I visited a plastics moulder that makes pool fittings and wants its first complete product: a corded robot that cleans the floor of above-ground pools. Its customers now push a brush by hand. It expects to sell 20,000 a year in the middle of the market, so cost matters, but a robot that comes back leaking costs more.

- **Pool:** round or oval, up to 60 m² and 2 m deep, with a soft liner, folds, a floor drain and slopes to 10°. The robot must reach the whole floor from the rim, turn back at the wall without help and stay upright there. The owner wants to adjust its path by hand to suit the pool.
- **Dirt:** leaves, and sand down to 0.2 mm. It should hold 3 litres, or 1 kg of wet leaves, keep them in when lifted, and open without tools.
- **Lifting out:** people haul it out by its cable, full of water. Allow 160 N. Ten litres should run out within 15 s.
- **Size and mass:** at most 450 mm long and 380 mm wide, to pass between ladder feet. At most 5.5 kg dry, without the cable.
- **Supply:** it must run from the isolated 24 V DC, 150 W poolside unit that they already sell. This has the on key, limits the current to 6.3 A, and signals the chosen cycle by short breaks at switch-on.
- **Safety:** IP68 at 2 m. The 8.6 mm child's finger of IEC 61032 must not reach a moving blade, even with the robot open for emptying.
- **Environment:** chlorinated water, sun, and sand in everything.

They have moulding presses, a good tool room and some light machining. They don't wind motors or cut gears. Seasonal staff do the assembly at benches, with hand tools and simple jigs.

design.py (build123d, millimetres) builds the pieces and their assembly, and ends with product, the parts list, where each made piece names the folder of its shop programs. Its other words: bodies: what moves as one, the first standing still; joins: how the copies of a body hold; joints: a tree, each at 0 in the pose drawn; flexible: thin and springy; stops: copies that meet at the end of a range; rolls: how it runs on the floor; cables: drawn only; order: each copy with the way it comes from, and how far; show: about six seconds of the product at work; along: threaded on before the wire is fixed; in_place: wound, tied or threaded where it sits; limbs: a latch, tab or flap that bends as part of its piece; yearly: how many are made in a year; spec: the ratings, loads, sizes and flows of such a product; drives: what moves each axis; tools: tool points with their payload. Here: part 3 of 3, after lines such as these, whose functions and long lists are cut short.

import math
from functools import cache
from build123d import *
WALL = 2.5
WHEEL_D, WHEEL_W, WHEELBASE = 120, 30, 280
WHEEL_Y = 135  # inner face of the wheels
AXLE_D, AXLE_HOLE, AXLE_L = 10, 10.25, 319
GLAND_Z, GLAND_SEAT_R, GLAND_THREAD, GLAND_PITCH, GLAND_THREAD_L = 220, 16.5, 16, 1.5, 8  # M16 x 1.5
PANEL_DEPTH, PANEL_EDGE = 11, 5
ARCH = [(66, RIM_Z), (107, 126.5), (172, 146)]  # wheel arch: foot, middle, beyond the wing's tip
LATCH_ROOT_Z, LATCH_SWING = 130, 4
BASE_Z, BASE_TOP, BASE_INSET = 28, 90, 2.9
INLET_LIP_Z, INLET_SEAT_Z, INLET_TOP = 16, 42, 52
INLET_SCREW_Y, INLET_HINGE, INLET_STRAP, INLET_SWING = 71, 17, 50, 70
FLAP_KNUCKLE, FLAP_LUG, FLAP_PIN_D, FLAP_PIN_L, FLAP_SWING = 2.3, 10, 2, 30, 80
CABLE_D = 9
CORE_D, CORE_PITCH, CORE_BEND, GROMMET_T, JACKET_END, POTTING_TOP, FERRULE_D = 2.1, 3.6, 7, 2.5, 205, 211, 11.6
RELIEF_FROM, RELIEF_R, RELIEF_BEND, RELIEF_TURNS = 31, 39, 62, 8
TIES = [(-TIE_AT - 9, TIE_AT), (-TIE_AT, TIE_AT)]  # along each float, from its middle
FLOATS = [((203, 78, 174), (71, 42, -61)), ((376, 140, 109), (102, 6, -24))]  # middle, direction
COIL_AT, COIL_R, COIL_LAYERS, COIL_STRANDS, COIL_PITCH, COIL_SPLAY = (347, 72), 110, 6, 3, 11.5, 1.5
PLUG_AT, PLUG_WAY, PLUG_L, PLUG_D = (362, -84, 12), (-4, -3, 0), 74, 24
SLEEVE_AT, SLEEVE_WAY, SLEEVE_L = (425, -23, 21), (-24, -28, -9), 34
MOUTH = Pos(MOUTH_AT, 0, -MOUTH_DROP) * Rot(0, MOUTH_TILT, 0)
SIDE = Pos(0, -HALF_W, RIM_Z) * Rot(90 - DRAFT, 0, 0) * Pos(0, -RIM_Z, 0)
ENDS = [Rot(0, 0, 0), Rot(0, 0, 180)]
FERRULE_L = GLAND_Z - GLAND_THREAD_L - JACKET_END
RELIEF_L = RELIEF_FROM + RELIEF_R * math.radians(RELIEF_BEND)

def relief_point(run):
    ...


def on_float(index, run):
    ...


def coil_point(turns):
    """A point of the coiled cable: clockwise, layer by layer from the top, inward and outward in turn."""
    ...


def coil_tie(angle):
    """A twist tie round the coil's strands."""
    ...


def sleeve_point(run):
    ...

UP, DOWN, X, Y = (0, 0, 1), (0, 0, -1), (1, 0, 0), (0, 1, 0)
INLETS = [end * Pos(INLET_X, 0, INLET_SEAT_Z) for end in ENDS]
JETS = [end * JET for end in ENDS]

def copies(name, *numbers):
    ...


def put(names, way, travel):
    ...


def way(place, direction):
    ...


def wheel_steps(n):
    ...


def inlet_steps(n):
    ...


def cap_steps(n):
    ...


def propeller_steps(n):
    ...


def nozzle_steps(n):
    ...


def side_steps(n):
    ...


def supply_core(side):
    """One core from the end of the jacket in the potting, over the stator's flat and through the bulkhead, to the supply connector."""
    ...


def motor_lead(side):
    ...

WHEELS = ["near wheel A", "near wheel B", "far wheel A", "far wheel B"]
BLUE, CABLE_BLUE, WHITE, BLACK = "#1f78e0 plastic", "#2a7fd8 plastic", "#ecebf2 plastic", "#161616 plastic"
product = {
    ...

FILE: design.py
    "limbs": [{"name": f"latch {n}", "of": f"Side panel-{n}", "box": [[-ARCH[2][0], 50, -5], [ARCH[2][0], LATCH_ROOT_Z, 15]], "at": list((end * SIDE * Pos(0, LATCH_ROOT_Z, PANEL_DEPTH - WALL / 2)).position),
               "axis": way(end, (-1, 0, 0)), "range": [0, LATCH_SWING]} for n, end in enumerate(ENDS, 1)],
    "drives": [{"joint": "pump", "by": ["Motor stator-1", "Motor armature-1"], "rated": 0.32, "peak": 0.38, "speed": 18000}],  # the peak is set by the supply's 6.3 A
    "tools": [{"on": "Base-1", "at": [0, 0, BASE_Z + 20], "payload_kg": 1}],  # wet leaves in the dirt room
    "rolls": {"along": X, "wheels": [[name, f"Tyre-{n}"] for n, name in enumerate(WHEELS, 1)]},
    # Rails: 24 V 6.3 A from the isolated poolside supply, whose key is the stop; 5 V 20 mA from the regulator on the driver board.
    # Supply: plug, floating cable (2 x 1 mm2 and an aramid cord in a foamed jacket; 58 g/m, displacing 64), potted neck, supply connector J1,
    # slow fuse 6.3 A, thermal fuse 102 C. The supply signals the cycle by short breaks at switch-on, which the timer reads on its rail.
    # Pump motor: 0.22 N m (one propeller 0.17, seals and idle freewheel 0.05) and 3.7 A at 2750 rpm, for about 16.5 m3/h and 13 N of thrust;
    # a bridge of four MOSFETs with a shunt in each leg and a thermistor, motor connector J2, two leads of 1 mm2 to the brushes, one through the protector.
    "cables": [
        {"d": CABLE_D, "finish": CABLE_BLUE, "through": [
            *(relief_point(run) for run in (JACKET_END - GLAND_Z, RELIEF_FROM, (RELIEF_FROM + RELIEF_L) / 2, RELIEF_L)),
            ["top", [42, 3, 288], [1, 0.15, -0.25]], ["top", [90, 20, 263], [1, 0.4, -0.68]],
            *([body, list(on_float(k, run)), FLOATS[k][1]] for k, body in enumerate(("top", "frame")) for run in (TIES[k][0] + (TIES[k][1] - TIES[k][0]) * step / 8 for step in range(9))),
            ["frame", [455, 108, 78], [0.2, -1, -0.3]],
            *(coil_point(k / 8) for k in range(8 * COIL_LAYERS * COIL_STRANDS)),
            ["frame", [456, 55, 14], [-0.15, -1, 0.2]], sleeve_point(-SLEEVE_L / 2), sleeve_point(0)]},
        {"d": CABLE_D, "finish": "black rubber", "through": [sleeve_point(0), sleeve_point(SLEEVE_L / 2), ["frame", PLUG_AT, PLUG_WAY]]},
        *({"d": 1.2, "finish": "black plastic", "through": coil_tie(angle)} for angle in (-25, 165)),
        *({"d": CORE_D, "finish": colour, "through": supply_core(side)} for side, colour in ((1, "red plastic"), (-1, "black plastic"))),
        *({"d": CORE_D, "finish": colour, "through": motor_lead(side)} for side, colour in ((1, "red plastic"), (-1, "blue plastic"))),
    ],
    "order": [
        {"put": ["Base-1"]},
        put(copies("Drain screen", 1, 2), UP, 70), put(copies("Drain flap", 1, 2), DOWN, 12),
        put(copies("Ballast", 1, 2), UP, 70), put(copies("Ballast washer", 1, 2, 3, 4), UP, 10), put(copies("Ballast screw", 1, 2, 3, 4), UP, 20),
        *inlet_steps(1), *inlet_steps(2),
        *(step for n in (1, 2) for step in ({"group": f"roller {n}", "steps": [{"put": [f"Roller-{n}"]}, put([f"Roller pin-{n}"], Y, 40)]}, put([f"@roller {n}"], DOWN, 30))),
        {"group": "carrier", "steps": [{"put": ["Carrier-1"]}, put(["Brush-1"], UP, 35)]},
        put(["@carrier"], DOWN, 25), put(copies("Carrier screw", 1, 2, 3, 4), DOWN, 20),
        put(copies("Axle", 1, 2), Y, AXLE_L),
        *(step for n in (1, 2, 3, 4) for step in wheel_steps(n)),
        {"group": "filter", "steps": [{"put": ["Filter mesh-1"]}, put(["Filter frame-1"], UP, 10)]},
        put(["@filter"], UP, 20),
        {"group": "top", "steps": [
            {"put": ["Shell-1"]}, *side_steps(1), *side_steps(2),
            {"group": "motor unit", "steps": [
                {"put": ["Motor housing-1"]},
                put(["Core grommet-1"], UP, 25), {"put": ["Potting-1"], "in_place": "poured"},
                put(["Cable ferrule-1"], UP, 20),  # the cable's end is lowered into the fresh resin, and a gauge holds it at the gland's depth
                {"group": "motor", "steps": [{"put": ["Shaft-1"]}, put(["Motor armature-1", "Motor stator-1", "Motor brush gear-1"], (-1, 0, 0), 140)]},
                put(["@motor"], (-1, 0, 0), 180),
                {"group": "board", "steps": [{"put": ["Driver board-1"]}, put(["Supply connector-1", "Motor connector-1"], X, 20)]},
                put(["@board"], X, 80), put(copies("Board screw", 1, 2), X, 30),
                *cap_steps(2), *cap_steps(1), *propeller_steps(1), *propeller_steps(2)]},
            put(["@motor unit"], DOWN, 160), put(copies("Motor screw", 1, 2, 3, 4), DOWN, 45), put(copies("Foam block", 1, 2), DOWN, 110),
            put(["Gland O-ring-1"], UP, 10), put(["Cable gland-1"], UP, 20),
            *nozzle_steps(1), *nozzle_steps(2)]},
        put(["@top"], UP, 70),
        *(step for n, (_, axis) in enumerate(FLOATS, 1) for step in (
            {"group": f"float {n}", "steps": [{"put": [f"Float cup-{n}"]}, put([f"Float lid-{n}"], [-v for v in axis], 10)]}, put([f"@float {n}"], axis, 20))),
        {"put": copies("Cable tie", 1, 2, 3, 4), "in_place": "tied"},
        put(["Splice sleeve-1"], SLEEVE_WAY, 40), put(["Plug-1"], PLUG_WAY, 20),
    ],
    "show": [
        {"move": {"thumb screw 1": 180}, "seconds": 0.3},
        {"move": {"nozzle 1": 30}, "seconds": 0.6},
        {"move": {"thumb screw 1": 0}, "seconds": 0.3},
        {"move": {"pump": 720, "propeller 2": 720, "jet flap 1": FLAP_SWING, "inlet flap 1": INLET_SWING, "inlet flap 2": INLET_SWING}, "seconds": 0.5},
        {"move": {"pump": 3600, "propeller 2": 3600, "roll": -300}, "seconds": 1.8, "steady": True},
        {"move": {"jet flap 1": 0}, "seconds": 0.4},
        {"move": {"pump": 2880, "propeller 1": 720, "jet flap 2": FLAP_SWING}, "seconds": 0.5},
        {"move": {"pump": 0, "propeller 1": 3600, "roll": 0}, "seconds": 1.8, "steady": True},
        {"move": {"jet flap 2": 0, "inlet flap 1": 0, "inlet flap 2": 0}, "seconds": 0.4},
    ],
    "spec": {
        "grams": 4500,
        "size": [None, 2 * (WHEEL_Y + WHEEL_W + 4), None],
        "volts": 24, "watts": 150, "ip": 68,
        "loads": [{"on": "Cable ferrule-1", "newtons": 160, "way": UP, "at": [0, 0, JACKET_END + FERRULE_L / 2]}],  # hauled out by its cable, full of water
        "flows": [{"of": "water", "bar": 0.1, "in": [INLETS[n - 1].position.X, 0, INLET_LIP_Z + 2], "out": list((JETS[n - 1] * MOUTH * Pos(-2, 0, 0)).position), "bore": 8,
                   "open": {f"inlet flap {n}": INLET_SWING, f"jet flap {n}": FLAP_SWING}} for n in (1, 2)],
    },
}
